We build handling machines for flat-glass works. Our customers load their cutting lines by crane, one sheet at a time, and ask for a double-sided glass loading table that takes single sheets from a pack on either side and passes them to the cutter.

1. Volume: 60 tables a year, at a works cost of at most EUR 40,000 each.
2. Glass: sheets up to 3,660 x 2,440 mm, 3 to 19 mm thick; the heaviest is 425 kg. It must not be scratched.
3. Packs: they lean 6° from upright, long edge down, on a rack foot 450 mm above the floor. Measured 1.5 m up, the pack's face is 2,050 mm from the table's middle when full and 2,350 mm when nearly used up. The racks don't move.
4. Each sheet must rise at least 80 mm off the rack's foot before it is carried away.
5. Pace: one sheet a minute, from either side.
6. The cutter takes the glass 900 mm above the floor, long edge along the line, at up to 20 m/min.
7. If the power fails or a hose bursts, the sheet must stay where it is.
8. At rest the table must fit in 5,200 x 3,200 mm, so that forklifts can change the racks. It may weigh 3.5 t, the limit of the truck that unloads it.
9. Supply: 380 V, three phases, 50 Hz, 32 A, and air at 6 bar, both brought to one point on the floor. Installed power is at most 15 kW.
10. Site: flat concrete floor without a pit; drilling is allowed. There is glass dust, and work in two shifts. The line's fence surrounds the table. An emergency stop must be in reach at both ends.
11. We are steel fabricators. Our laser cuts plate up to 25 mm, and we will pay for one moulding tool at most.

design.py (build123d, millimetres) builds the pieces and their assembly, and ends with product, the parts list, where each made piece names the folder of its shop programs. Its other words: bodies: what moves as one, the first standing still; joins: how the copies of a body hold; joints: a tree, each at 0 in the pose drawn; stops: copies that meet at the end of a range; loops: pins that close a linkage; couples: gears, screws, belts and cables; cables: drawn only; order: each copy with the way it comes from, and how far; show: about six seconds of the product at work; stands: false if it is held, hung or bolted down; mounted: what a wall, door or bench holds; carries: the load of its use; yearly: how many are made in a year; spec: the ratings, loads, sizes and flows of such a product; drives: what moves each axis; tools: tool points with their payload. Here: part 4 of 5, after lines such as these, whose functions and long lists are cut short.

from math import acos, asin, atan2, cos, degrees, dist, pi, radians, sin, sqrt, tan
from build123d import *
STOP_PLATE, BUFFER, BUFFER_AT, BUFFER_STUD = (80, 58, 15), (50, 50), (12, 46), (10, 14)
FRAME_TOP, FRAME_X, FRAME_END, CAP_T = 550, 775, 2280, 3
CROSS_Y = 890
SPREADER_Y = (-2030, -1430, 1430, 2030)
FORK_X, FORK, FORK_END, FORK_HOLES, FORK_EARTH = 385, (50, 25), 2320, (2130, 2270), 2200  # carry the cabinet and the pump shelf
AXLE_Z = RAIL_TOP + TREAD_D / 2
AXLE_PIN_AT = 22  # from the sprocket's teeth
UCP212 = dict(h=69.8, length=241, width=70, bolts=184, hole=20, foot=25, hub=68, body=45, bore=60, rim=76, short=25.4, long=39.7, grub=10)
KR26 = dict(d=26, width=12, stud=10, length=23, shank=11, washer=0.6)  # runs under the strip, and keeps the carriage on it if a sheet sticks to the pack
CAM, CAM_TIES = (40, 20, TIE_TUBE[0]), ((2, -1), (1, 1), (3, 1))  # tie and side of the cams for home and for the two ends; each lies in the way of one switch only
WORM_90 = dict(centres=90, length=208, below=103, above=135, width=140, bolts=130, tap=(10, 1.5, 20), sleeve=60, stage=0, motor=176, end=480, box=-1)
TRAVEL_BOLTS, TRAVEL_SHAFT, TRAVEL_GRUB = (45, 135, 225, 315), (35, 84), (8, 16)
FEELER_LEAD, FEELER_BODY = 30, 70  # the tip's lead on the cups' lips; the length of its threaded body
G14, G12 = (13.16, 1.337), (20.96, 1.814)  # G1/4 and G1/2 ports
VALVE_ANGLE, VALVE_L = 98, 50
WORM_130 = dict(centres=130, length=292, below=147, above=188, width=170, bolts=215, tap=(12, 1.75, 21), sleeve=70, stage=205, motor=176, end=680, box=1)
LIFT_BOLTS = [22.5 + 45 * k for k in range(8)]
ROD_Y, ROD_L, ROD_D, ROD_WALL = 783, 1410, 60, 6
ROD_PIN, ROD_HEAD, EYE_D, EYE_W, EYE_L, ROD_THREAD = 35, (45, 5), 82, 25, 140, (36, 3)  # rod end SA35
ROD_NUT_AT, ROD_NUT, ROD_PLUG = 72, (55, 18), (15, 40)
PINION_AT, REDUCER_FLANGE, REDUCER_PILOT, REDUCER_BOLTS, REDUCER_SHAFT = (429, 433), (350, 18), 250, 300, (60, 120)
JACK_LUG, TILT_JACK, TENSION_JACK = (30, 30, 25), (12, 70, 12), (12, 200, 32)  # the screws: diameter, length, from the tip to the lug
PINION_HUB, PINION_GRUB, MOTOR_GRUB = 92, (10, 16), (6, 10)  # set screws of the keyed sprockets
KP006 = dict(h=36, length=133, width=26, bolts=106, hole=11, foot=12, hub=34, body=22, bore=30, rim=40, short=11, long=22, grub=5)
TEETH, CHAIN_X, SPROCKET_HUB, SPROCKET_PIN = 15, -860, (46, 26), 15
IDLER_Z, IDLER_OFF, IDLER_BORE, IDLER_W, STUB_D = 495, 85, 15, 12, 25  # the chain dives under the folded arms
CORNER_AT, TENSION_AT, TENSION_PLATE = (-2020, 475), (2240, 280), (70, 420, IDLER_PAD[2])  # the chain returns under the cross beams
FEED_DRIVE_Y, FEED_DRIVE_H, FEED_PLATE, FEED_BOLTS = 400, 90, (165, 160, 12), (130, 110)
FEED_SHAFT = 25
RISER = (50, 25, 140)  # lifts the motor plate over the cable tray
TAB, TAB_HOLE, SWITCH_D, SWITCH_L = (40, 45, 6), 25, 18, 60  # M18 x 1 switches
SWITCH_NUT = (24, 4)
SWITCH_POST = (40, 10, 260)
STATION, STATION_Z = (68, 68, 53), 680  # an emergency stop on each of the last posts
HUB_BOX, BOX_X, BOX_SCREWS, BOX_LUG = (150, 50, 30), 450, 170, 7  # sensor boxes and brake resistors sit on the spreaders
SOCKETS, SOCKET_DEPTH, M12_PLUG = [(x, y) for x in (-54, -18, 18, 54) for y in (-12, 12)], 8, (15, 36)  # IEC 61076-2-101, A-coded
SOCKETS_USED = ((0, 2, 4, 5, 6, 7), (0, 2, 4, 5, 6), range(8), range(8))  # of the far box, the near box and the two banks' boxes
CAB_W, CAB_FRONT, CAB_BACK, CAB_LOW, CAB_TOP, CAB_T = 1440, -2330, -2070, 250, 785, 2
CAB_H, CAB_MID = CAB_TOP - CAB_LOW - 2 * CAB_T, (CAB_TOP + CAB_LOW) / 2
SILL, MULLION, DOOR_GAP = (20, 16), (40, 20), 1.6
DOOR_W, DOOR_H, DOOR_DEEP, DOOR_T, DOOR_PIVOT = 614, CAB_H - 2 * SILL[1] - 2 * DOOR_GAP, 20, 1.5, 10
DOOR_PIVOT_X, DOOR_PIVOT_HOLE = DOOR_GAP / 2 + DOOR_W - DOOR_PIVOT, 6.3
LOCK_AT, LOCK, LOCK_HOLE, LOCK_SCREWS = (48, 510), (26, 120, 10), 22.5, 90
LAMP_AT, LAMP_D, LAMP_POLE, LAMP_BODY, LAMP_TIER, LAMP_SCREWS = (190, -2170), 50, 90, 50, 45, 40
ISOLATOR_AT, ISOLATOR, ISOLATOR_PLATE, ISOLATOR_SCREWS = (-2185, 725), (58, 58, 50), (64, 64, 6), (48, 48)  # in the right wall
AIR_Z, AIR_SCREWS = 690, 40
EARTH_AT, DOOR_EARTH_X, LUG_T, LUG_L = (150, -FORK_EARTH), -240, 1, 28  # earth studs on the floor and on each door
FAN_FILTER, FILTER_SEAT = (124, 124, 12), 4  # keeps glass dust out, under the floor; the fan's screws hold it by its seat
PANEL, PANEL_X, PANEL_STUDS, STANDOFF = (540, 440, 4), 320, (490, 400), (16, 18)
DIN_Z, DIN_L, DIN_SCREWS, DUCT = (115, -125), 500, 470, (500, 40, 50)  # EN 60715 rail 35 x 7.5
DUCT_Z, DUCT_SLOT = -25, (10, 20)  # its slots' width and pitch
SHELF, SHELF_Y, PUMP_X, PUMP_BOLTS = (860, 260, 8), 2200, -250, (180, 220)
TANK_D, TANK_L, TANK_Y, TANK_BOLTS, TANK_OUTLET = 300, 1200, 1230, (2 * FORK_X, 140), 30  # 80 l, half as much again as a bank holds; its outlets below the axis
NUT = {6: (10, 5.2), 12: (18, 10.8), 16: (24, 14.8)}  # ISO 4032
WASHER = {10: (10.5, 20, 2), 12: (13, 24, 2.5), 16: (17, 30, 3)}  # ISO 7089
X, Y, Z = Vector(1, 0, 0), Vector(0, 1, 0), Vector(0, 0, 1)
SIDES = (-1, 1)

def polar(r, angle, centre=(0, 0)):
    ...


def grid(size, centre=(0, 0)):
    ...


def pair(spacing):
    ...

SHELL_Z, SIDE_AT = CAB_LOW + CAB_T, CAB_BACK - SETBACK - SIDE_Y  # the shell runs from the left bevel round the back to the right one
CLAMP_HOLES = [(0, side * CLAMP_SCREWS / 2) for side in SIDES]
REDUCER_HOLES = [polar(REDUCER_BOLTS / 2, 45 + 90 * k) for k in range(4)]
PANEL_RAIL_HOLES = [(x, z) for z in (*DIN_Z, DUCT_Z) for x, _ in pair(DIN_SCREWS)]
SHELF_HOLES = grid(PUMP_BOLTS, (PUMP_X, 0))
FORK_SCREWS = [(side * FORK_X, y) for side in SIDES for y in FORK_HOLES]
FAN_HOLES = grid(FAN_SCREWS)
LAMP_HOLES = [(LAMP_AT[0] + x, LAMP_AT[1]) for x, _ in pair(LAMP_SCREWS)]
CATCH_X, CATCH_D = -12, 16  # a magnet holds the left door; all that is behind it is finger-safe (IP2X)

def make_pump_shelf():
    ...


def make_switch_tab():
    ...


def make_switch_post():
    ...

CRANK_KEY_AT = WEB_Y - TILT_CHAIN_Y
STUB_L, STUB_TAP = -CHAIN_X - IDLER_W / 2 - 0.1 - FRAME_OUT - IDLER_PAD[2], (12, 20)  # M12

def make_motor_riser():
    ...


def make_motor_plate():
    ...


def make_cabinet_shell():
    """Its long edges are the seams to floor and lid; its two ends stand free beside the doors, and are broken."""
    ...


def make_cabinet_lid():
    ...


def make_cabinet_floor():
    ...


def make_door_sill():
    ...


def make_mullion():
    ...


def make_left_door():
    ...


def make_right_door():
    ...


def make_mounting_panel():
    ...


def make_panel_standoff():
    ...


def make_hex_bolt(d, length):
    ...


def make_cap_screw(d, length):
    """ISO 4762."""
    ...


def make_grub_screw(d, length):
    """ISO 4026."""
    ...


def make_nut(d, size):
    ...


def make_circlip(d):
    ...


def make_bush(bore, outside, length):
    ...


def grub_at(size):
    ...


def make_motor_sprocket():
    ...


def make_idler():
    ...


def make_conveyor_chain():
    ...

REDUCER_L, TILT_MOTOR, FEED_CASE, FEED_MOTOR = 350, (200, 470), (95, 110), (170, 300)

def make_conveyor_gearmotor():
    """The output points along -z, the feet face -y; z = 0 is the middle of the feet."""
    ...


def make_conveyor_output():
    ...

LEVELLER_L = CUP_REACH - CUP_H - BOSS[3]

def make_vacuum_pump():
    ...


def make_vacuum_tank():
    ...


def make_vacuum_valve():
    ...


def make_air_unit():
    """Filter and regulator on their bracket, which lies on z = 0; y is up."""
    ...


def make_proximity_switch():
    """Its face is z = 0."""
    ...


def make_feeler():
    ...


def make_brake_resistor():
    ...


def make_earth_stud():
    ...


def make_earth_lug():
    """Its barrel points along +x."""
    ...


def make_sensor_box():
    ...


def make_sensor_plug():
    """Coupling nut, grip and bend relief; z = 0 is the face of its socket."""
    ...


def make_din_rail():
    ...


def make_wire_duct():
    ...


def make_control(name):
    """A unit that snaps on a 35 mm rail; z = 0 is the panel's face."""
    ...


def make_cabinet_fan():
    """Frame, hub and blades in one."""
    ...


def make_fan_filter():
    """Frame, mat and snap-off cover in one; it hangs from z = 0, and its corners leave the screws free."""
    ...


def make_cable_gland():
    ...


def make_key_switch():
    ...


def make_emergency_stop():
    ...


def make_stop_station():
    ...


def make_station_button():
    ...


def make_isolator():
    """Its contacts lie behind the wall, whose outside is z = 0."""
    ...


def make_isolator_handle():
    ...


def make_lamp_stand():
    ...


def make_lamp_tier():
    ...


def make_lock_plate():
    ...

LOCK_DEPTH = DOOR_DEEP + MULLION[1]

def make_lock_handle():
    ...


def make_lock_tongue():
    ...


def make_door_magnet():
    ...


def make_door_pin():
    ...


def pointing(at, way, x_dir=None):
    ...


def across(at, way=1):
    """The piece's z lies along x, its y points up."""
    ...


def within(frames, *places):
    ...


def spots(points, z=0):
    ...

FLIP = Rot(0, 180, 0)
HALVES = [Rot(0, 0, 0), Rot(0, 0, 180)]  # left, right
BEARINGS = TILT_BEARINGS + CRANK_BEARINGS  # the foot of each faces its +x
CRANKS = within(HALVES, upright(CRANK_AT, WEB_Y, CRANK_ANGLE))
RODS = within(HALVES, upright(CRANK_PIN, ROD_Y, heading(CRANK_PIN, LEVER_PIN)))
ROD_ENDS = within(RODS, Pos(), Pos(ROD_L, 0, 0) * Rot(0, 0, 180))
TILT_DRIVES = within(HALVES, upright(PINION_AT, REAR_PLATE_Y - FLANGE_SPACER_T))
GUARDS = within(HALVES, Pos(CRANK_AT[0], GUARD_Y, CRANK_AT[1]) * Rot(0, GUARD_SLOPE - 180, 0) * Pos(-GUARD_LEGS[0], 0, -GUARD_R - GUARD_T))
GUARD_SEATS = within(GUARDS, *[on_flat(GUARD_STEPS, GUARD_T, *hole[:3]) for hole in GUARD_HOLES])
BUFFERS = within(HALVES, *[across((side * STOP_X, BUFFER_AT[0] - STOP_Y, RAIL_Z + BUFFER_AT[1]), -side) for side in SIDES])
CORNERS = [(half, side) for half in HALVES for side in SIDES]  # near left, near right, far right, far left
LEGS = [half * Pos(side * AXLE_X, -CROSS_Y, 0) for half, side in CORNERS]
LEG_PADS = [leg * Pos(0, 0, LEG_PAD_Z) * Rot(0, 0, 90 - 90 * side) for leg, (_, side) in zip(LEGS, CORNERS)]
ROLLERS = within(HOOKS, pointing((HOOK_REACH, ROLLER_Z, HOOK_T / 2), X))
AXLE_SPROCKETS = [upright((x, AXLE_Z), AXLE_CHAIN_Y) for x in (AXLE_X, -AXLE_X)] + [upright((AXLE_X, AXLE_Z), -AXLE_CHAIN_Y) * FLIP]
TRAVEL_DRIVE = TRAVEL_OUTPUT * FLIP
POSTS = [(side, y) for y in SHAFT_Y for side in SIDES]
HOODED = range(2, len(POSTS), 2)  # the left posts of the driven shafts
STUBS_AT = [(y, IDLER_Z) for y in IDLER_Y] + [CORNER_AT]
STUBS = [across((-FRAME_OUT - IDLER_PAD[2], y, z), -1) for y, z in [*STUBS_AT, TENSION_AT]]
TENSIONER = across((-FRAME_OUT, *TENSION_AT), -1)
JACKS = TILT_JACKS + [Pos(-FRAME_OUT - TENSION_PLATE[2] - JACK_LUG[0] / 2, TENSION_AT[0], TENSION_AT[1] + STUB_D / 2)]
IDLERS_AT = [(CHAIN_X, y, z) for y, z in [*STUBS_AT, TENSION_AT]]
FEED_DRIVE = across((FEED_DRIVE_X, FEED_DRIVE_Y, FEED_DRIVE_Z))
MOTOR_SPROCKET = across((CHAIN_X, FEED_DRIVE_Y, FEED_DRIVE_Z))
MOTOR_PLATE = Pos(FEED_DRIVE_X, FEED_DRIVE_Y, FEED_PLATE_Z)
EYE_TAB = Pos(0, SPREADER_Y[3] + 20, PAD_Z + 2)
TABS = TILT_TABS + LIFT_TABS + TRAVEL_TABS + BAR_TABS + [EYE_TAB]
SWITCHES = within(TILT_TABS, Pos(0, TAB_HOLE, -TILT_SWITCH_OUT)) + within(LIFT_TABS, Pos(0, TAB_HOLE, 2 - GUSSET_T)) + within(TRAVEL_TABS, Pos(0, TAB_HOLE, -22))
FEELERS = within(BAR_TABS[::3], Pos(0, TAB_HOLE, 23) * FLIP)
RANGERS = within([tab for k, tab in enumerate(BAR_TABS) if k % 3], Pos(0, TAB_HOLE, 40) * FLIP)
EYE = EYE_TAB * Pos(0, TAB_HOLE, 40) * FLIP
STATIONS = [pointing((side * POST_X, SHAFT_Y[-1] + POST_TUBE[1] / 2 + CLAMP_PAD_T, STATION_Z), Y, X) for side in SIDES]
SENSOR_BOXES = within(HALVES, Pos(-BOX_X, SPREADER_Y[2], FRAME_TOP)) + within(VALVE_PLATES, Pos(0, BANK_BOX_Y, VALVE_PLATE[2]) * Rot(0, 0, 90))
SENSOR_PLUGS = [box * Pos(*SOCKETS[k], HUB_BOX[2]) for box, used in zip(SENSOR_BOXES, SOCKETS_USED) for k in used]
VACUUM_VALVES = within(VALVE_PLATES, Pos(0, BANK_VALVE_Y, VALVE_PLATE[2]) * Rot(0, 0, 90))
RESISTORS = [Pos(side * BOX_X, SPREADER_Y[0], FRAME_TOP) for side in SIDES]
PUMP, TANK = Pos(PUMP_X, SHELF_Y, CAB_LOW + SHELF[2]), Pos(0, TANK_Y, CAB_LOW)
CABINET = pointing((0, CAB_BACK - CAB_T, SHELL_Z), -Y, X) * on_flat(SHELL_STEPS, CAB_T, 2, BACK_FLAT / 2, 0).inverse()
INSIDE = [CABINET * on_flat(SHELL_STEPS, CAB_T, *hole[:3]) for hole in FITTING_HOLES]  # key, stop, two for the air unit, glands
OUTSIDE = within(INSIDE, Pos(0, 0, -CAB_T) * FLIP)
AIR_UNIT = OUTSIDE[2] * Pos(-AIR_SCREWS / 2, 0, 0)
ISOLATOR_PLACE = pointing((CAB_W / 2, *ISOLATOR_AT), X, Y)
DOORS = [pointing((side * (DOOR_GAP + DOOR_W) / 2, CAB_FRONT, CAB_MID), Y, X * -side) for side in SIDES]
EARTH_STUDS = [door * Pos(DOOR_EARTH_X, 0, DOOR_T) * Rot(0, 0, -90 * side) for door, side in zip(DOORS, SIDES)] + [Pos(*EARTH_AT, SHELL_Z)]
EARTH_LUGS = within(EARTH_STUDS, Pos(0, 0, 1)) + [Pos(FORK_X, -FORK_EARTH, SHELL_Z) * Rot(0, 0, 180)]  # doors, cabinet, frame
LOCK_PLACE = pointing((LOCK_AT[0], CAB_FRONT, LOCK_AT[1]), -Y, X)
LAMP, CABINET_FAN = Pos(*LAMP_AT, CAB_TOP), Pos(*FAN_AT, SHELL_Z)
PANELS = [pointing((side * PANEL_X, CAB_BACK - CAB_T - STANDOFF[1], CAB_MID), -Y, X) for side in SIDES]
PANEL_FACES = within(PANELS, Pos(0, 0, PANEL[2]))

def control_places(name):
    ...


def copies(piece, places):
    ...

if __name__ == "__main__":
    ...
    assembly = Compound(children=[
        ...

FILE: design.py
        TENSIONER * Pos(0, 0, -WASHER[12][2]) * FLIP * make_hex_bolt(12, 30),  # Tension bolt-1
        JACKS[-1] * Pos(0, 0, TENSION_JACK[1]) * make_hex_bolt(*TENSION_JACK[:2]),  # Tension screw-1
        *copies(make_idler(), [across(at) for at in IDLERS_AT]),  # Idler
        *copies(make_circlip(IDLER_BORE), within(STUBS, Pos(0, 0, STUB_L + IDLER_W + 0.25))),  # Idler circlip
        across((CHAIN_X, 0, 0)) * make_conveyor_chain(),  # Conveyor chain-1
        pointing((-FRAME_X + 10, FEED_DRIVE_Y - RISER[2] / 2, FRAME_TOP + RISER[1] / 2), Y, X) * make_motor_riser(),  # Motor riser-1
        MOTOR_PLATE * make_motor_plate(),  # Motor plate-1
        FEED_DRIVE * make_conveyor_gearmotor(),  # Conveyor gearmotor-1
        FEED_DRIVE * Pos(0, 0, -FEED_CASE[0]) * make_conveyor_output(),  # Conveyor output-1
        MOTOR_SPROCKET * make_motor_sprocket(),  # Motor sprocket-1
        MOTOR_SPROCKET * pointing((0, FEED_SHAFT / 2 + MOTOR_GRUB[1], SPROCKET_PIN), Y) * make_grub_screw(*MOTOR_GRUB),  # Motor grub screw-1
        *copies(make_hex_bolt(8, 25), within([MOTOR_PLATE], *spots(grid(FEED_BOLTS), FEED_PLATE[2] + 16))),  # Motor bolt
        # switches and vacuum supply
        *copies(make_switch_tab(), TABS),  # Switch tab
        *copies(make_nut(SWITCH_D, SWITCH_NUT), within(TABS, Pos(0, TAB_HOLE, TAB[2]))),  # Sensor nut
        *copies(make_proximity_switch(), SWITCHES),  # Proximity switch
        *copies(make_feeler(), FEELERS),  # Glass feeler
        *copies(make_proximity_switch(), RANGERS),  # Glass ranger
        Pos(0, EYE_TAB.position.Y - SWITCH_POST[1] / 2, FRAME_TOP) * make_switch_post(),  # Switch post-1
        EYE * make_proximity_switch(),  # Photo switch-1
        *copies(make_stop_station(), within(STATIONS, Rot(0, 0, 90))),  # Stop station
        *copies(make_station_button(), within(STATIONS, Pos(0, 0, STATION[2]))),  # Station button
        *copies(make_cap_screw(6, 16), within(STATIONS, *spots(CLAMP_HOLES, BOX_LUG))),  # Station screw
        *copies(make_sensor_box(), SENSOR_BOXES),  # Sensor box
        *copies(make_sensor_plug(), SENSOR_PLUGS),  # Sensor plug
        *copies(make_vacuum_valve(), VACUUM_VALVES),  # Vacuum valve
        *copies(make_brake_resistor(), RESISTORS),  # Brake resistor
        Pos(0, SHELF_Y, CAB_LOW) * make_pump_shelf(),  # Pump shelf-1
        PUMP * make_vacuum_pump(),  # Vacuum pump-1
        TANK * make_vacuum_tank(),  # Vacuum tank-1
        *copies(make_hex_bolt(10, 40), [TANK * at * FLIP for at in spots(grid(TANK_BOLTS), -FORK[1])]),  # Tank bolt
        *copies(make_hex_bolt(8, 20), [Pos(0, SHELF_Y, CAB_LOW) * at for at in spots(SHELF_HOLES, SHELF[2] + 12)]),  # Pump bolt
        *copies(make_hex_bolt(10, 25), spots(FORK_SCREWS, CAB_LOW + SHELF[2]) + spots([(x, -y) for x, y in FORK_SCREWS], CAB_LOW + CAB_T)),  # Fork bolt
        # cabinet
        CABINET * make_cabinet_shell(),  # Cabinet shell-1
        Pos(0, 0, CAB_LOW) * make_cabinet_floor(),  # Cabinet floor-1
        Pos(0, 0, CAB_TOP - CAB_T) * make_cabinet_lid(),  # Cabinet lid-1
        *copies(make_door_sill(), [across((0, CAB_FRONT + SILL[0] / 2, CAB_MID + side * (CAB_H - SILL[1]) / 2)) for side in SIDES]),  # Door sill
        Pos(0, CAB_FRONT + DOOR_DEEP + MULLION[1] / 2, SHELL_Z) * make_mullion(),  # Mullion-1
        DOORS[0] * make_left_door(),  # Left door-1
        DOORS[1] * make_right_door(),  # Right door-1
        *copies(make_door_pin(), [pointing((x, CAB_FRONT + DOOR_PIVOT, CAB_MID + side * CAB_H / 2), Z * -side) for side in SIDES for x, _ in pair(2 * DOOR_PIVOT_X)]),  # Door pin
        *copies(make_bush(6.4, 12, DOOR_GAP), [Pos(x, CAB_FRONT + DOOR_PIVOT, CAB_MID + side * (DOOR_H + DOOR_GAP) / 2 - DOOR_GAP / 2) for side in SIDES for x, _ in pair(2 * DOOR_PIVOT_X)]),  # Door washer
        pointing((CATCH_X, CAB_FRONT + DOOR_DEEP, CAB_MID), -Y) * make_door_magnet(),  # Door magnet-1
        LOCK_PLACE * make_lock_plate(),  # Lock plate-1
        LOCK_PLACE * make_lock_handle(),  # Lock handle-1
        LOCK_PLACE * Pos(0, 0, -LOCK_DEPTH) * make_lock_tongue(),  # Lock tongue-1
        LOCK_PLACE * Pos(0, 0, -LOCK_DEPTH - 4) * FLIP * make_cap_screw(6, 12),  # Tongue screw-1
        LAMP * make_lamp_stand(),  # Lamp stand-1
        LAMP * Pos(0, 0, LAMP_POLE + LAMP_BODY) * make_lamp_tier(),  # Green lamp-1
        LAMP * Pos(0, 0, LAMP_POLE + LAMP_BODY + LAMP_TIER) * make_lamp_tier(),  # Yellow lamp-1
        LAMP * Pos(0, 0, LAMP_POLE + LAMP_BODY + 2 * LAMP_TIER) * make_lamp_tier(),  # Red lamp-1
        CABINET_FAN * make_cabinet_fan(),  # Cabinet fan-1
        CABINET_FAN * Pos(0, 0, -CAB_T) * make_fan_filter(),  # Fan filter-1
        *copies(make_cap_screw(5, 16), [CABINET_FAN * at * FLIP for at in spots(FAN_HOLES, -CAB_T - FILTER_SEAT)]),  # Fan screw
        *copies(make_cap_screw(5, 12), [at * FLIP for at in spots(LAMP_HOLES, CAB_TOP - CAB_T)]),  # Lamp screw
        *copies(make_earth_stud(), EARTH_STUDS),  # Earth stud
        *copies(make_earth_lug(), EARTH_LUGS),  # Earth lug
        *copies(make_nut(6, NUT[6]), within(EARTH_LUGS[:-1], Pos(0, 0, LUG_T))),  # Earth nut
        EARTH_LUGS[-1] * Pos(0, 0, LUG_T) * make_cap_screw(6, 12),  # Earth screw-1
        AIR_UNIT * make_air_unit(),  # Air unit-1
        *copies(make_cap_screw(5, 10), [LOCK_PLACE * Pos(0, y, -DOOR_T) * FLIP for y, _ in pair(LOCK_SCREWS)] + INSIDE[2:4]),  # Cabinet screw
        OUTSIDE[0] * make_key_switch(),  # Key switch-1
        OUTSIDE[1] * make_emergency_stop(),  # Emergency stop-1
        ISOLATOR_PLACE * make_isolator(),  # Isolator-1
        ISOLATOR_PLACE * make_isolator_handle(),  # Isolator handle-1
        *copies(make_cap_screw(4, 16), within([ISOLATOR_PLACE], *spots(grid(ISOLATOR_SCREWS), ISOLATOR_PLATE[2]))),  # Isolator screw
        *copies(make_nut(22, (27, 6)), INSIDE[:2]),  # Switch nut
        *copies(make_cable_gland(), OUTSIDE[4:]),  # Cable gland
        *copies(make_nut(25, (30, 6)), INSIDE[4:]),  # Gland nut
        *copies(make_panel_standoff(), within(PANELS, *spots(grid(PANEL_STUDS), -STANDOFF[1]))),  # Panel standoff
        *copies(make_mounting_panel(), PANELS),  # Mounting panel
        *copies(make_cap_screw(6, 12), within(PANEL_FACES, *spots(grid(PANEL_STUDS)))),  # Panel screw
        *copies(make_din_rail(), within(PANEL_FACES, *[Pos(0, z, 0) for z in DIN_Z])),  # DIN rail
        *copies(make_wire_duct(), within(PANEL_FACES, Pos(0, DUCT_Z, 0))),  # Wire duct
        *copies(make_cap_screw(4, 6), within(PANEL_FACES, *[Pos(x, z, 1.5 if z == DUCT_Z else 1) for x, z in PANEL_RAIL_HOLES])),  # Rail screw
        *copies(make_control("Tilt inverter"), control_places("Tilt inverter")),  # Tilt inverter
        *copies(make_control("Small inverter"), control_places("Small inverter")),  # Small inverter
        *copies(make_control("Main breaker"), control_places("Main breaker")),  # Main breaker
        *copies(make_control("Branch breaker"), control_places("Branch breaker")),  # Branch breaker
        *copies(make_control("Control breaker"), control_places("Control breaker")),  # Control breaker
        *copies(make_control("Contactor"), control_places("Contactor")),  # Contactor
        *copies(make_control("Pump starter"), control_places("Pump starter")),  # Pump starter
        *copies(make_control("Brake relays"), control_places("Brake relays")),  # Brake relays
        *copies(make_control("Power supply"), control_places("Power supply")),  # Power supply
        *copies(make_control("PLC"), control_places("PLC")),  # PLC
        *copies(make_control("Safety relay"), control_places("Safety relay")),  # Safety relay
        *copies(make_control("Terminals"), control_places("Terminals")),  # Terminals
    ])


# ================================================================ pieces
BLACK, RED, DOOR_RED, GREY, BLUE = "#1c1d21 paint", "#d4301c paint", "#c8423a paint", "#8d8f98 paint", "#2f62a8 paint"
S235, S355, C45, CRMO, DC01 = "mild steel S235", "structural steel S355", "steel C45", "alloy steel 42CrMo4", "steel DC01"
MADE = {
    (S235, BLACK): ["Base tie", "Foot plate", "Side cap", "Hanger", "Fork", "Cable tray", "Short tray", "Leg", "Leg pad", "Travel plate", "Guard bar", "Tube plug",
                    "Tube collar", "Beam cap", "Clamp stand", "Clamp pad", "Post", "Post pad", "Hood pad", "Motor riser", "Switch tab", "Pump shelf",
                    "Door sill", "Mullion", "Panel standoff", "Torque lug", "Valve plate", "Tank bar", "Chain trough", "Trough bracket", "Switch cam", "Switch post",
                    "Flange spacer"],
    (S355, BLACK): ["Rail strip", "Cross beam", "Middle side tube", "End side tube", "Spreader", "End plate", "Hook", "Front drive plate", "Rear drive plate",
                    "Bearing saddle", "Crank shaft", "Crank web", "Crank pin", "Rod tube", "Rod plug", "Bearing half", "Tilt tube", "Tilt lever", "Root plate", "Beam", "Long sleeve",
                    "Lever hub", "Lever cheek", "Link", "Idler stub", "Idler pad", "Tension plate", "Motor plate", "Rail beam", "Stop plate", "Hook lug", "Jack lug", "Torque arm"],
    (S235, RED): ["Cup bar", "Bar cap", "Cup boss", "Port boss"],
    (S355, RED): ["Short sleeve"],
    (C45, "bright steel"): ["Idle shaft", "Driven shaft"],
    (CRMO, "bright steel"): ["Axle", "Short lift shaft", "Long lift shaft"],
    (C45, "zinc steel"): ["Lever pin", "Link pin", "Rod spacer", "Tension stub"],
    (C45, "blackened steel"): ["Travel wheel"],
    (CRMO, "zinc steel"): ["Rod pin"],
    (DC01, RED): ["Chain guard", "Sprocket hood"],
    (DC01, BLACK): ["Cabinet shell", "Cabinet floor", "Cabinet lid"],
    (DC01, DOOR_RED): ["Left door", "Right door"],
    ("galvanised steel DX51D", "zinc steel"): ["Mounting panel"],
    ("TPU", "black rubber"): ["Conveyor wheel"],
}
STANDARD = {
    "ISO4032 M6": ["Earth nut"], "ISO4032 M12": ["Jack nut"], "ISO4032 M16": ["Foot nut", "Flange nut", "Arm nut"],
    "ISO7089 M6": ["Door washer"], "ISO7089 M10": ["Travel washer"], "ISO7089 M12": ["Tension washer"], "ISO7089 M16": ["Axle washer", "Flange washer", "Arm washer"],
    "ISO4026 M5x5": ["Shaft grub screw"], "ISO4026 M6x10": ["Motor grub screw"], "ISO4026 M8x16": ["Travel grub screw"],
    "ISO4026 M10x8": ["Axle grub screw"], "ISO4026 M10x16": ["Pinion grub screw"],
    "ISO4762 M4x6": ["Rail screw"], "ISO4762 M4x16": ["Isolator screw"], "ISO4762 M5x10": ["Cabinet screw"], "ISO4762 M5x12": ["Box screw", "Lamp screw"], "ISO4762 M5x16": ["Fan screw"],
    "ISO4762 M6x12": ["Hood screw", "Panel screw", "Tongue screw", "Earth screw"], "ISO4762 M6x16": ["Station screw"],
    "ISO4762 M6x45": ["Pad screw"], "ISO4762 M16x180": ["Bearing screw"],
    "ISO4017 M8x20": ["Guard bolt", "Pump bolt"], "ISO4017 M8x25": ["Motor bolt"], "ISO4017 M10x25": ["Block bolt", "Fork bolt"],
    "ISO4017 M10x30": ["Travel bolt"], "ISO4017 M10x35": ["Hook bolt"], "ISO4017 M10x40": ["Tank bolt"],
    "ISO4017 M12x30": ["Tension bolt"], "ISO4017 M12x35": ["Lift bolt"], "ISO4017 M12x70": ["Jack screw"], "ISO4017 M12x200": ["Tension screw"],
    "ISO4017 M16x50": ["Axle bolt"], "ISO4017 M16x70": ["Flange bolt"], "ISO4017 M16x90": ["Arm bolt"],
}


def thread(male, d, pitch, start, end):
    """start and end are points, or heights on the piece's axis."""
    start, end = [[0, 0, at] if isinstance(at, (int, float)) else list(at) for at in (start, end)]
    return {"male": male, "d": d, "pitch": pitch, "from": start, "to": end}


def bought(name, material, finish, grams, *threads):
    return {"bought": name, "material": material, "finish": finish, "grams": grams, **({"threads": list(threads)} if threads else {})}


def face_taps(size, angles):
    half, (d, pitch, depth) = size["width"] / 2, size["tap"]
    return [thread(False, d, pitch, (*polar(size["bolts"] / 2, a), side * half), (*polar(size["bolts"] / 2, a), side * (half - depth))) for side in SIDES for a in angles]


def grub_tap(size, pitch):
    return thread(False, size["grub"], pitch, (size["rim"] / 2, 0, grub_at(size)), (size["bore"] / 2, 0, grub_at(size)))


MOTOR_TAIL = "brake motor 380 V, brake 24 V, with absolute encoder 4-20 mA"
TILT_UNIT = f"helical gearmotor RF97, 150:1 reducer, 3000 N m, reinforced output bearings, 3 kW 1430 rpm {MOTOR_TAIL}"
LIFT_UNIT = f"worm gearmotor NMRV130 behind a helical stage, 300:1 reducer, 1760 N m, keyed hollow shaft 45, 1.5 kW 1400 rpm {MOTOR_TAIL}"
TRAVEL_UNIT = f"worm gearmotor NMRV090, 40:1 reducer, 360 N m, keyed output shaft 35, 1.1 kW 1400 rpm {MOTOR_TAIL}"
FEED_UNIT = "helical gearmotor R37, 18:1 reducer, 1.1 kW 1400 rpm motor 380 V"
AXLE_UNIT, SHAFT_UNIT = "UCP212 pillow block with sealed insert, bore 60", "KP006 pillow block with sealed insert, bore 30"
ROLLER_UNIT = "track roller KR26 on an M10 x 1 stud, sealed"
LOCK_UNIT, LAMP_UNIT = "cabinet swing-handle lock", "signal tower 50 mm, three LED tiers, 24 V 3 W"
STATION_UNIT, ISOLATOR_UNIT = "emergency stop in a box with two fixing lugs, 40 mm head, 2 NC", "main switch 380 V 32 A, 3 poles, with padlock handle, plate 64 x 64"
BRONZE = ("phosphor bronze", "bronze")
BOUGHT = {
    "Tilt gearmotor": bought(TILT_UNIT, "cast iron", BLUE, 140000),
    "Tilt output": bought(TILT_UNIT, "steel", "steel", 5000),
    "Lift gearmotor": bought(LIFT_UNIT, "cast iron", GREY, 82000, *face_taps(WORM_130, LIFT_BOLTS)),
    "Lift output": bought(LIFT_UNIT, "steel", "blackened steel", 4600),
    "Travel gearmotor": bought(TRAVEL_UNIT, "aluminium", BLUE, 31000, *face_taps(WORM_90, TRAVEL_BOLTS)),
    "Travel output": bought(TRAVEL_UNIT, "steel", "blackened steel", 4900),
    "Conveyor gearmotor": bought(FEED_UNIT, "cast iron", BLUE, 27000),
    "Conveyor output": bought(FEED_UNIT, "steel", "steel", 400),
    "Axle block": bought(AXLE_UNIT, "cast iron", "green paint", 4000),
    "Axle ring": bought(AXLE_UNIT, "bearing steel 100Cr6", "bright steel", 870, grub_tap(UCP212, 1.5)),
    "Shaft block": bought(SHAFT_UNIT, "zinc", "zinc steel", 360),
    "Shaft ring": bought(SHAFT_UNIT, "bearing steel 100Cr6", "bright steel", 110, grub_tap(KP006, 0.8)),
    "Pin bush": bought("bronze bush 20 x 25 x 60, graphite plugged", *BRONZE, 93),
    "Lift bush": bought("flanged bronze bush 45 x 50 x 12.5, with graphite pockets", *BRONZE, 55),
    "Arm bush": bought("bonded torque-arm bush 16 x 60 x 50, steel sleeves, 9 kN radial", "steel", "blackened steel", 630),
    "Bearing shell": bought("flanged bronze half shell 120 x 130 x 50, graphite plugged", *BRONZE, 600),
    "Rod end": bought("rod end SA35, M36 x 3, 153 kN", "steel", "zinc steel", 1500, thread(True, *ROD_THREAD, (EYE_L, 0, 0), (ROD_NUT_AT - 15, 0, 0))),
    "Rod nut": bought("thin nut DIN 439, M36 x 3", "steel", "zinc steel", 210, thread(False, *ROD_THREAD, 0, ROD_NUT[1])),
    "Pinion": bought("sprocket 20B-2, 12 teeth, bore 60, keyway 18", C45, "blackened steel", 3300,
                     thread(False, PINION_GRUB[0], 1.5, (0, PINION_HUB / 2, 0), (0, REDUCER_SHAFT[0] / 2, 0))),
    "Crank sprocket": bought("sprocket 20B-2, 36 teeth, bore 130 H7, two keyways 32", C45, "blackened steel", 29300),
    "Tilt chain": bought("roller chain 20B-2, duplex, 48 pitches, 170 kN", "steel", "blackened steel", 11000),
    "Shaft sprocket": bought("sprocket 08B-1, 15 teeth, bore 30, cross hole 8", C45, "blackened steel", 270),
    "Motor sprocket": bought("sprocket 08B-1, 15 teeth, hub bored 25 with keyway", C45, "blackened steel", 310,
                             thread(False, MOTOR_GRUB[0], 1, (0, SPROCKET_HUB[0] / 2, SPROCKET_PIN), (0, FEED_SHAFT / 2, SPROCKET_PIN))),
    "Idler": bought("idler sprocket 08B-1, 15 teeth, with sealed ball bearing, bore 15", C45, "blackened steel", 170),
    "Conveyor chain": bought("roller chain 08B-1, simplex, 17.8 kN", "steel", "blackened steel", 11000),
    "Axle sprocket": bought("sprocket 12B-1, 18 teeth, bore 60, cross hole 10", C45, "blackened steel", 1150),
    "Travel sprocket": bought("sprocket 12B-1, 18 teeth, bore 35, keyway 10", C45, "blackened steel", 1250,
                              thread(False, TRAVEL_GRUB[0], 1.25, *[(0, TRAVEL_SHAFT[0] / 2 + r, AXLE_PIN_AT) for r in (TRAVEL_GRUB[1], 0)])),
    "Drive chain": bought("roller chain 12B-1, simplex, 48 pitches, 29 kN", "steel", "blackened steel", 1050),
    "Travel chain": bought("roller chain 12B-1, simplex, 118 pitches, 29 kN", "steel", "blackened steel", 2600),
    "Roller stud": bought(ROLLER_UNIT, "bearing steel 100Cr6", "bright steel", 35, thread(True, KR26["stud"], 1, -KR26["shank"], -KR26["length"])),
    "Roller ring": bought(ROLLER_UNIT, "bearing steel 100Cr6", "bright steel", 25),
    "Line clamp": bought("end bracket with strain relief for a drag chain 25 x 65", "PA6", "black plastic", 85),
    "Bearing dowel": bought("spring pin DIN 7346, light, 21 x 20", "spring steel", "blackened steel", 16),
    "Lift key": bought("parallel key DIN6885 A 14 x 9 x 200", C45, "bright steel", 190),
    "Axle pin": bought("spring pin ISO 8752, 10 x 80", "spring steel", "blackened steel", 30),
    "Hub pin": bought("spring pin ISO 8752, 12 x 70", "spring steel", "blackened steel", 38),
    "Wheel pin": bought("spring pin ISO 8752, 5 x 40", "spring steel", "blackened steel", 4),
    "Door pin": bought("grooved pin ISO 8745, 6 x 26", "steel", "steel", 6),
    "Crank key": bought("parallel key DIN6885 A 32 x 18 x 63", C45, "bright steel", 250),
    "Spring pin": bought("spring pin ISO 8752, 10 x 80", "spring steel", "blackened steel", 30),
    "Sprocket pin": bought("spring pin ISO 8752, 8 x 45", "spring steel", "blackened steel", 11),
    "Rod circlip": bought("shaft circlip DIN 471 35 x 1.5", "spring steel", "blackened steel", 4),
    "Pin circlip": bought("shaft circlip DIN 471 20 x 1.2", "spring steel", "blackened steel", 1.3),
    "Idler circlip": bought("shaft circlip DIN 471 15 x 1", "spring steel", "blackened steel", 0.7),
    "Levelling foot": bought("levelling foot M16 x 44, base 60, 1500 kg", "steel", "zinc steel", 280, thread(True, 16, 2, 12, 56)),
    "Buffer": bought("cellular polyurethane buffer 50 x 50, M10 stud", "TPU", "black rubber", 90, thread(True, BUFFER_STUD[0], 1.5, 0, -BUFFER_STUD[1])),
    "Suction cup": bought("vacuum suction cup 160 mm, nitrile on aluminium, 1700 N at -85 kPa", "aluminium", "black rubber", 700, thread(False, 12, 1.75, 0, 16)),
    "Leveller": bought("spring leveller M16 x 1.5 with touch valve, 10 mm stroke", "steel", "blackened steel", 90,
                       thread(True, 16, 1.5, 0, -16), thread(True, 12, 1.75, LEVELLER_L, LEVELLER_L + 13)),
    "Ball valve": bought("mini ball valve G1/4, male to female, T handle", "brass", "brass", 110, thread(True, *G14, 0, -10), thread(False, *G14, VALVE_L, VALVE_L - 11)),
    "Hose elbow": bought("push-in elbow G1/4, 10 mm tube, swivelling", "brass", "black plastic", 28, thread(True, *G14, 0, -8)),
    "Feed elbow": bought("push-in elbow G1/2, 16 mm tube, swivelling", "brass", "black plastic", 70, thread(True, *G12, 0, -8)),
    "Hose strap": bought("cable tie 7.6 x 400", "PA6", "dark grey plastic", 4),
    "Vacuum pump": bought("rotary vane vacuum pump 40 m3/h, 380 V 1.1 kW, with inlet filter and check valve", "cast iron", GREY, 38000),
    "Vacuum tank": bought("vacuum reservoir 80 l", "steel", BLACK, 27000, *[thread(False, 10, 1.5, (*at, 0), (*at, 15)) for at in grid(TANK_BOLTS)]),
    "Vacuum valve": bought("vacuum valve G1/2, bistable, with check valve, filter, blow-off valve and vacuum switch, 24 V 10 W", "aluminium", "aluminium", 1400),
    "Air unit": bought("air filter and regulator G1/4, 10 bar", "aluminium", "grey plastic", 450, *[thread(False, 5, 0.8, (x, 0, 0), (x, 0, 10)) for x, _ in pair(AIR_SCREWS)]),
    "Proximity switch": bought("inductive proximity switch M18, 8 mm, 24 V", "brass", "nickel", 60, thread(True, SWITCH_D, 1, 0, SWITCH_L - 10)),
    "Photo switch": bought("photoelectric switch M18, diffuse, 24 V", "brass", "nickel", 50, thread(True, SWITCH_D, 1, 0, SWITCH_L - 10)),
    "Glass feeler": bought("plunger switch M18 with plastic tip, 50 mm travel, 24 V", "brass", "dark grey plastic", 130, thread(True, SWITCH_D, 1, 0, FEELER_BODY)),
    "Glass ranger": bought("ultrasonic distance sensor M18, 65 to 600 mm, 4-20 mA, 24 V", "brass", "nickel", 60, thread(True, SWITCH_D, 1, 0, SWITCH_L - 10)),
    "Sensor nut": bought("thin locknut M18 x 1", "brass", "nickel", 7, thread(False, SWITCH_D, 1, 0, SWITCH_NUT[1])),
    "Brake resistor": bought("brake resistor 150 ohm 200 W, aluminium-clad, with thermal switch", "aluminium", "aluminium", 450),
    "Earth stud": bought("weld stud M6 x 10 with flange", "steel", "copper", 3, thread(True, 6, 1, 1, 10)),
    "Earth lug": bought("ring terminal M6 for 6 mm2", "copper", "nickel", 3),
    "Sensor box": bought("sensor distribution box, 8 M12 sockets, 24 V", "PA6", "black plastic", 250,
                         *[thread(False, 12, 1, (*at, HUB_BOX[2]), (*at, HUB_BOX[2] - SOCKET_DEPTH - 2)) for at in SOCKETS]),
    "Sensor plug": bought("M12 plug, A-coded, 4 poles, moulded on its lead", "PA6", "black plastic", 12, thread(True, 12, 1, 0, -SOCKET_DEPTH)),
    "Supply box": bought("junction box IP65 with glands, 5 terminals 380 V 32 A, an earth screw, two signal sockets and an air coupling", "aluminium", BLACK, 600),
    "Lock plate": bought(LOCK_UNIT, "zinc", "black plastic", 150, *[thread(False, 5, 0.8, (0, y, 0), (0, y, LOCK[2] - 1)) for y, _ in pair(LOCK_SCREWS)]),
    "Lock handle": bought(LOCK_UNIT, "zinc", "black plastic", 80, thread(False, 6, 1, -LOCK_DEPTH - 3.8, 10 - LOCK_DEPTH)),
    "Lock tongue": bought("lock cam 45", "steel", "zinc steel", 30),
    "Door magnet": bought("pot magnet 16, M5 stud", "steel", "nickel", 30, thread(True, 5, 0.8, 0, -10)),
    "Lamp stand": bought(LAMP_UNIT, "PC", "white plastic", 260, *[thread(False, 5, 0.8, (x, 0, 0), (x, 0, 12)) for x, _ in pair(LAMP_SCREWS)]),
    "Green lamp": bought(LAMP_UNIT, "PC", "#2f8a55 plastic", 45),
    "Yellow lamp": bought(LAMP_UNIT, "PC", "#f6d55a plastic", 45),
    "Red lamp": bought(LAMP_UNIT, "PC", "#e5402a plastic", 45),
    "Key switch": bought("panel key switch 22 mm, 2 positions, 1 NO, 24 V", "zinc", "chrome", 70, thread(True, 22, 1.5, 0, -14)),
    "Emergency stop": bought("emergency stop button 22 mm, 40 mm head, twist release, 2 NC", "PA6", "red plastic", 56, thread(True, 22, 1.5, 0, -14)),
    "Stop station": bought(STATION_UNIT, "ABS", "yellow plastic", 110),
    "Station button": bought(STATION_UNIT, "PA6", "red plastic", 28),
    "Isolator": bought(ISOLATOR_UNIT, "PA6 V0", "black plastic", 170, *[thread(False, 4, 0.7, (*at, -CAB_T), (*at, -CAB_T - 12)) for at in grid(ISOLATOR_SCREWS)]),
    "Isolator handle": bought(ISOLATOR_UNIT, "PA6 V0", "red plastic", 40),
    "Switch nut": bought("panel nut M22 x 1.5", "PA6", "black plastic", 4, thread(False, 22, 1.5, 0, 6)),
    "Cable gland": bought("nylon gland M25 x 1.5, for cables of 9 to 17 mm", "PA6", "black plastic", 18, thread(True, 25, 1.5, 0, -10)),
    "Gland nut": bought("gland locknut M25 x 1.5", "PA6", "black plastic", 3, thread(False, 25, 1.5, 0, 6)),
    "Cabinet fan": bought("axial fan 120 x 38, 24 V 7 W, 180 m3/h", "PA6 V0", "black plastic", 230, *[thread(False, 5, 0.8, (*at, 0), (*at, 12)) for at in FAN_HOLES]),
    "Fan filter": bought("filter guard for a 120 mm fan, with dust mat and snap-off cover", "PA6 V0", "black plastic", 60),
    "DIN rail": bought("DIN rail EN 60715, 35 x 7.5 x 500", "steel", "zinc steel", 170),
    "Wire duct": bought("wire duct 40 x 50 x 500", "PVC", "grey plastic", 140),
    "Tilt inverter": bought("inverter 380 V 4 kW, 9 A, fan-cooled, with brake chopper", "PC-ABS V0", "dark grey plastic", 2400),
    "Small inverter": bought("inverter 380 V 1.5 kW, 4 A, fan-cooled", "PC-ABS V0", "dark grey plastic", 1200),
    "Main breaker": bought("circuit breaker, 3 poles, 380 V 32 A, with phase-sequence relay", "PA6 V0", "white plastic", 450),
    "Branch breaker": bought("circuit breaker, 3 poles, 380 V 16 A", "PA6 V0", "white plastic", 360),
    "Control breaker": bought("circuit breaker, 1 pole, 220 V 4 A", "PA6 V0", "white plastic", 120),
    "Contactor": bought("contactor, 3 poles, 380 V 32 A, coil 24 V", "PA6 V0", "grey plastic", 500),
    "Pump starter": bought("motor starter with overload trip, 380 V 4 A, coil 24 V", "PA6 V0", "grey plastic", 600),
    "Brake relays": bought("relay module, 6 channels, 24 V 5 A", "PA6 V0", "green plastic", 250),
    "Power supply": bought("DIN rail power supply 24 V 10 A, 240 W", "aluminium", "aluminium", 1000),
    "PLC": bought("PLC 24 V, 24 inputs, 12 analogue inputs, 16 outputs, RS-485, Ethernet", "PC-ABS V0", "dark grey plastic", 550),
    "Safety relay": bought("safety relay, two channels, 24 V, 3 NO contacts of 8 A and a signal contact", "PA6 V0", "yellow plastic", 190),
    "Terminals": bought("terminal strip, 64 ways, 4 mm2, with earth terminals", "PA6 V0", "grey plastic", 600),
}
PIECES = {
    **{name: {"folder": name.lower().replace(" ", "_"), "material": material, "finish": finish} for (material, finish), names in MADE.items() for name in names},
    **{name: {"bought": size} for size, names in STANDARD.items() for name in names},
    **BOUGHT,
}
PIECES["Switch tab"]["threads"] = [thread(False, SWITCH_D, 1, (0, TAB_HOLE, 0), (0, TAB_HOLE, TAB[2]))]
PIECES["Rod plug"]["threads"] = [thread(False, *ROD_THREAD, 0, sum(ROD_PLUG))]


# ================================================================ bodies, joints and order of assembly
def c(name, k=0):
    """The name of a piece's k-th copy, counted from 0."""
    return f"{name}-{k + 1}"


def lot(name, k, count):
    """The k-th run of count copies."""
    return [c(name, k * count + i) for i in range(count)]


def every(name, count):
    return lot(name, 0, count)


def spot(frame, at=(0, 0, 0)):
    return [round(v, 3) for v in (frame * Pos(Vector(at))).position]


def way(frame, direction):
    return [round(v, 6) for v in (frame * Pos(Vector(direction))).position - frame.position]


WORLD = HALVES[0]
SIDE_NAMES = ("left", "right")
bodies, joins, joints, loops, couples, drives = {"base": [], "carriage": []}, [], [], [], [], []


def put(body, names, frame, direction, travel, *to, **how):
    """A step of the order: the copies come from that direction, belong to the body, and are joined to (copy or copies, kind)."""
    names = [names] if isinstance(names, str) else names
    if body:
        bodies.setdefault(body, []).extend(names)
    for others, kind in to:
        others = [others] if isinstance(others, str) else others
        count = max(len(names), len(others))
        joins.extend([names[k * len(names) // count], others[k * len(others) // count], kind] for k in range(count))
    if "in_place" in how:
        return {"put": names, **how}
    if isinstance(direction, list):
        return {"put": names, "path": [way(frame, move) for move in direction], **how}
    return {"put": names, "from": way(frame, direction), "travel": travel, **how}


def first(body, *names):
    bodies.setdefault(body, []).extend(names)
    return {"put": list(names)}

def group(name, *steps):
    return {"group": name, "steps": list(steps)}


def fit(name, frame, direction, travel, *joined):
    """Puts a group that was built aside."""
    joins.extend(joined)
    return put(None, "@" + name, frame, direction, travel)


def unit(*parts_and_way):
    """Puts the parts of a bought unit, each (body, copy); the last three are the frame, direction and travel."""
    parts = parts_and_way[:-3]
    for body, name in parts:
        bodies.setdefault(body, []).append(name)
    return put(None, [name for _, name in parts], *parts_and_way[-3:])


def hinge(name, on, frame, at, axis, **more):
    joints.append({"name": name, "type": "hinge", "on": on, "moves": name, "at": spot(frame, at), "axis": way(frame, axis), **more})


def weld(others):
    return others, "weld"


def press(others):
    return others, "press"


def snap(others):
    return others, "snap"


def base_steps():
    beams, strips = every("Rail beam", 2), every("Rail strip", 2)
    return [
        first("base", *beams),
        *[put("base", c("Base tie", k), WORLD, Z, 100, weld(beams)) for k in range(4)],
        put("base", strips, WORLD, Z, 50, weld(beams)),
        put("base", every("Stop plate", 4), WORLD, -Z, 70, weld(beams)),
        put("base", every("Foot plate", 8), WORLD, -Z, 20, weld(beams)),
        put("base", every("Switch cam", 3), WORLD, Z, 50, weld([c("Base tie", tie) for tie, _ in CAM_TIES])),
        put("base", every("Trough bracket", 2), WORLD, -Y, 50, weld(beams[0])),
        put("base", c("Chain trough"), WORLD, Z, 50, weld(every("Trough bracket", 2))),
        put("base", every("Levelling foot", 16), WORLD, -Z, 60),
        put("base", every("Foot nut", 16), WORLD, Z, 90),
        *[put("base", c("Buffer", k), at, Z, 11) for k, at in enumerate(BUFFERS)],
        put("base", c("Supply box"), WORLD, -Y, 50),
        put("base", every("Box screw", 2), WORLD, -Y, 100),
        put("base", c("Line clamp", 5), WORLD, Z, 60),
        put("base", lot("Pad screw", 5, 2), WORLD, Z, 60),
    ]


def frame_steps():
    """The carriage frame is one weldment."""
    body, beams, middles, ends = "carriage", every("Cross beam", 2), every("Middle side tube", 2), every("End side tube", 4)

    def side_tube(side, y):
        return middles[side > 0] if abs(y) < CROSS_Y else beams[y > 0] if abs(y) == CROSS_Y else ends[side > 0] if y < 0 else ends[2 + (side < 0)]

    steps = [first(body, *beams), *[put(body, name, WORLD, Z, 150, weld(beams)) for name in middles], put(body, ends, WORLD, Z, 150, weld(beams))]
    for s, half in enumerate(HALVES):
        rests, plates = [beams[s], beams[1 - s]], [c("Front drive plate", s), c("Rear drive plate", s)]
        steps += [
            put(body, lot("Side cap", s, 2), half, -Y, 20, weld(ends[2 * s:2 * s + 2])),
            put(body, lot("End plate", s, 2), half, -X, 50, weld(rests)),
            *[put(body, name, half, Z, 400, weld(middles)) for name in plates],
            put(body, lot("Bearing saddle", s, 2), half, Z, 100, weld(plates)),
            put(body, c("Jack lug", s), half, -Y, 50, weld(plates[1])),
            put(body, lot("Guard bar", s, 2), half, [Y * 3, Z * 500], 0, weld(plates[1])),
            put(body, lot("Switch tab", s, 2), half, Z, 50, weld(beams[1 - s])),
        ]
    pads = [name for k in range(len(POSTS)) for name in [c("Hood pad", HOODED.index(k)) if k in HOODED else c("Post pad", (k + 1) // 2)]]
    return steps + [
        *[put(body, c("Spreader", k), WORLD, Z, 150, weld([side_tube(side, y) for side in SIDES])) for k, y in enumerate(SPREADER_Y)],
        put(body, every("Leg", 4), WORLD, -Z, 50, weld(beams)),
        put(body, every("Leg pad", 4), WORLD, -Z, 50, weld(every("Leg", 4))),
        *[put(body, c("Hook lug", k), pad, -X, 50, weld(beams[k // 2])) for k, pad in enumerate(LEG_PADS)],
        put(body, every("Clamp stand", 2), WORLD, -Z, 50, weld([c("Spreader", 2), c("Spreader", 1)])),
        put(body, [c("Clamp pad", 0), c("Clamp pad", 2)], WORLD, Z, 250, weld(every("Clamp stand", 2))),
        put(body, c("Clamp pad", 4), WORLD, -Z, 50, weld(c("Spreader", 1))),
        put(body, c("Travel plate"), WORLD, -Z, 200, weld(beams[0])),
        put(body, every("Hanger", 6), WORLD, -Z, 50, weld([c("Spreader", k) for k in (0, 3, 2)])),
        put(body, every("Tank bar", 2), WORLD, -Z, 50, weld(lot("Hanger", 2, 2))),
        put(body, every("Fork", 4), WORLD, -Z, 50, weld(every("Hanger", 4))),
        put(body, every("Post", len(POSTS)), WORLD, Z, 50, weld([side_tube(*post) for post in POSTS])),
        put(body, pads, WORLD, Z, 50, weld(every("Post", len(POSTS)))),
        put(body, every("Clamp pad", 7)[5:], WORLD, Y, 50, weld(every("Post", len(POSTS))[-2:])),
        put(body, c("Switch post"), WORLD, Z, 50, weld(c("Spreader", 3))),
        put(body, c("Switch tab", len(TABS) - 1), WORLD, Z, 50, weld(c("Switch post"))),
        put(body, every("Idler pad", len(STUBS_AT)), WORLD, -X, 50, weld([side_tube(-1, y) for y, _ in STUBS_AT])),
        put(body, every("Idler stub", len(STUBS_AT)), WORLD, -X, 50, weld(every("Idler pad", len(STUBS_AT)))),
        put(body, c("Tension plate"), WORLD, -X, 50, weld(side_tube(-1, TENSION_AT[0]))),
        put(body, c("Jack lug", 2), WORLD, -X, 50, weld(c("Tension plate"))),
        *[put(body, c("Cable tray", s), WORLD, Z, 400, weld(beams)) for s in range(2)],
        put(body, every("Short tray", 2), WORLD, Z, 400, weld([c("Spreader", 3), c("Spreader", 0)])),
        put(body, c("Motor riser"), WORLD, Z, 50, weld(middles[0])),
        put(body, c("Motor plate"), WORLD, Z, 50, weld(c("Motor riser"))),
    ]


def travel_steps():
    """Both axles are driven, since a heavy sheet on either side takes most of the weight off the other axle."""
    steps = []
    for j, (body, corners, sprockets) in enumerate((("drive axle", (1, 2), (0, 2)), ("second axle", (0, 3), (1,)))):
        aside = [first(body, c("Axle", j))]
        for k in sprockets:
            aside += [put(body, c("Axle sprocket", k), AXLE_SPROCKETS[k], -Z, 280), put(body, c("Axle pin", k), WORLD, Z, 100, press(c("Axle sprocket", k)))]
        for k in corners:
            aside += [
                unit(("carriage", c("Axle block", k)), (body, c("Axle ring", k)), LEGS[k], -Y, 220),
                put(body, c("Axle grub screw", k), WORLD, -Z, 50),
                put(body, c("Travel wheel", k), LEGS[k], -Y, 130),
                put(body, c("Spring pin", k), WORLD, Z, 100, press(c("Travel wheel", k))),
            ]
        steps += [group(body, *aside), fit(body, WORLD, -Z, 300)]
        hinge(body, "carriage", LEGS[corners[0]], (0, 0, AXLE_Z), Y)
    couples.append({"follows": "drive axle", "drive": "approach", "between": [c("Travel wheel", 1), c("Rail strip")], "friction": True})
    couples.append({"follows": "second axle", "drive": "drive axle", "between": [c("Axle sprocket", 1), c("Axle sprocket", 0)], "belt": c("Travel chain")})
    return steps + [put("carriage", every(name, 8), WORLD, -Z, 140) for name in ("Axle washer", "Axle bolt")]


def hook_steps():
    steps = []
    for k, pad in enumerate(LEG_PADS):
        hinge(f"roller {k + 1}", "carriage", ROLLERS[k], (0, 0, KR26["width"] / 2), Z)
        aside = [first("carriage", c("Hook", k)), unit(("carriage", c("Roller stud", k)), (f"roller {k + 1}", c("Roller ring", k)), ROLLERS[k], Z, 40)]
        if k:
            aside += [put("carriage", c("Switch tab", 7 + k), LEGS[k], Y, 30, weld(c("Hook", k))), put("carriage", c("Proximity switch", 7 + k), WORLD, -Z, 80),
                      put("carriage", c("Sensor nut", 7 + k), WORLD, Z, 45)]
        steps += [group(f"hook {k}", *aside), fit(f"hook {k}", pad, [-X * 50, Y * CORNERS[k][1] * 130], 0), put("carriage", lot("Hook bolt", k, 3), pad, -X, 45)]
    return steps


def travel_drive_steps():
    body = "travel motor"
    hinge(body, "carriage", TRAVEL_DRIVE, (0, 0, 0), Z)
    couples.append({"follows": body, "drive": "drive axle", "between": [c("Travel sprocket"), c("Axle sprocket", 2)], "belt": c("Drive chain")})
    return [
        unit(("carriage", c("Travel gearmotor")), (body, c("Travel output")), WORLD, -Y, 150),
        *[put("carriage", every(name, 4), WORLD, Y, 50) for name in ("Travel washer", "Travel bolt")],
        put(body, c("Travel sprocket"), WORLD, Y, 70),
        put(body, c("Travel grub screw"), WORLD, Z, 50),
        *[put("carriage", c(name), WORLD, Z, 0, in_place="threaded") for name in ("Drive chain", "Travel chain")],
    ]


def jack_steps(screw, k):
    """A jack screw with its lock nut run on."""
    name, reach = f"jack {k}", (TILT_JACK, TILT_JACK, TENSION_JACK)[k][2] + JACK_LUG[2] + NUT[12][1] + 5
    return [group(name, first("carriage", screw), put("carriage", c("Jack nut", k), JACKS[k], -Z, reach)), fit(name, JACKS[k], Z, reach)]


def bearing_steps(shaft, bearings):
    """A shaft that was built aside is laid into its split bearings, which stand on machined seats, and their caps are screwed on."""
    frame = BEARINGS[bearings[0]]
    return [
        *[put("carriage", [c(name, 2 * k) for k in bearings], frame, -X, 100) for name in ("Bearing half", "Bearing shell")],
        put("carriage", [name for k in bearings for name in lot("Bearing dowel", k, 2)], frame, -X, 100, press([c("Bearing half", 2 * k) for k in bearings])),
        fit(shaft, frame, -X, 500),
        *[put("carriage", [c(name, 2 * k + 1) for k in bearings], frame, -X, 250) for name in ("Bearing shell", "Bearing half")],
        put("carriage", [name for k in bearings for name in lot("Bearing screw", k, 2)], frame, -X, 250),
    ]


def tilt_drive_steps(s):
    half, side = HALVES[s], SIDE_NAMES[s]
    pinion, crank, rod, web = f"{side} pinion", f"{side} crank", f"{side} rod", c("Crank web", s)
    hinge(crank, "carriage", CRANKS[s], (0, 0, CRANK_KEY_AT), Z)
    hinge(pinion, "carriage", TILT_DRIVES[s], (0, 0, 0), Z)
    hinge(rod, crank, RODS[s], (0, 0, 0), Z)
    loops.append({"between": [rod, f"{side} tilt"], "at": spot(RODS[s], (ROD_L, 0, 0)), "axis": way(half, Y)})
    couples.append({"follows": pinion, "drive": crank, "between": [c("Pinion", s), c("Crank sprocket", s)], "belt": c("Tilt chain", s)})
    return [
        group(f"{side} tilt drive", unit(("carriage", c("Tilt gearmotor", s)), (pinion, c("Tilt output", s)), half, Z, 10),
              put("carriage", c("Flange spacer", s), half, Y, 150), put(pinion, c("Pinion", s), half, Y, 100), put(pinion, c("Pinion grub screw", s), half, Z, 50)),
        fit(f"{side} tilt drive", half, [-Y * 130, Z * 600], 0),
        *[put("carriage", name, half, [-Y * 70, X * 45 * SIDES[x > 0], Z * 600], 0) for name, (x, _) in zip(lot("Flange bolt", s, 4), REDUCER_HOLES)],
        *[put("carriage", lot(name, s, 4), half, [Y * 30, -X * 15, Z * 600], 0) for name in ("Flange washer", "Flange nut")],
        *jack_steps(c("Jack screw", s), s),
        group(crank, first(crank, web), put(crank, c("Crank shaft", s), half, -Y, 40, press(web), weld(web)), put(crank, c("Crank pin", s), half, Y, 40, press(web), weld(web)),
              *[put(crank, name, CRANKS[s], X * k, 30) for name, k in zip(lot("Crank key", s, 2), SIDES)],
              put(crank, c("Crank sprocket", s), half, -Y, 150, press(c("Crank shaft", s)))),
        *bearing_steps(crank, range(4 + 2 * s, 6 + 2 * s)),
        put("carriage", c("Tilt chain", s), half, Z, 0, in_place="threaded"),
        put("carriage", c("Chain guard", s), half, [Vector(way(GUARDS[0], X * 250)), Z * 400], 0),
        *[put("carriage", c("Guard bolt", k), GUARD_SEATS[k], -Z, 30) for k in (2 * s, 2 * s + 1)],
        group(rod, first(rod, c("Rod tube", s)), *[put(rod, c("Rod plug", k), ROD_ENDS[k], -X, 60, weld(c("Rod tube", s))) for k in (2 * s, 2 * s + 1)],
              *[step for k in (2 * s, 2 * s + 1) for step in (group(f"rod end {k}", first(rod, c("Rod end", k)), put(rod, c("Rod nut", k), ROD_ENDS[k], X, 80)),
                                                              fit(f"rod end {k}", ROD_ENDS[k], -X, 70))]),
        fit(rod, half, [Y * 34, -X * 100, -Y * 34, Z * 600], 0),
        put(crank, c("Rod circlip", s), half, Y, 20, snap(c("Crank pin", s))),
    ]


def plugs(box):
    before = sum(len(used) for used in SOCKETS_USED[:box])
    return [c("Sensor plug", before + k) for k in range(len(SOCKETS_USED[box]))]
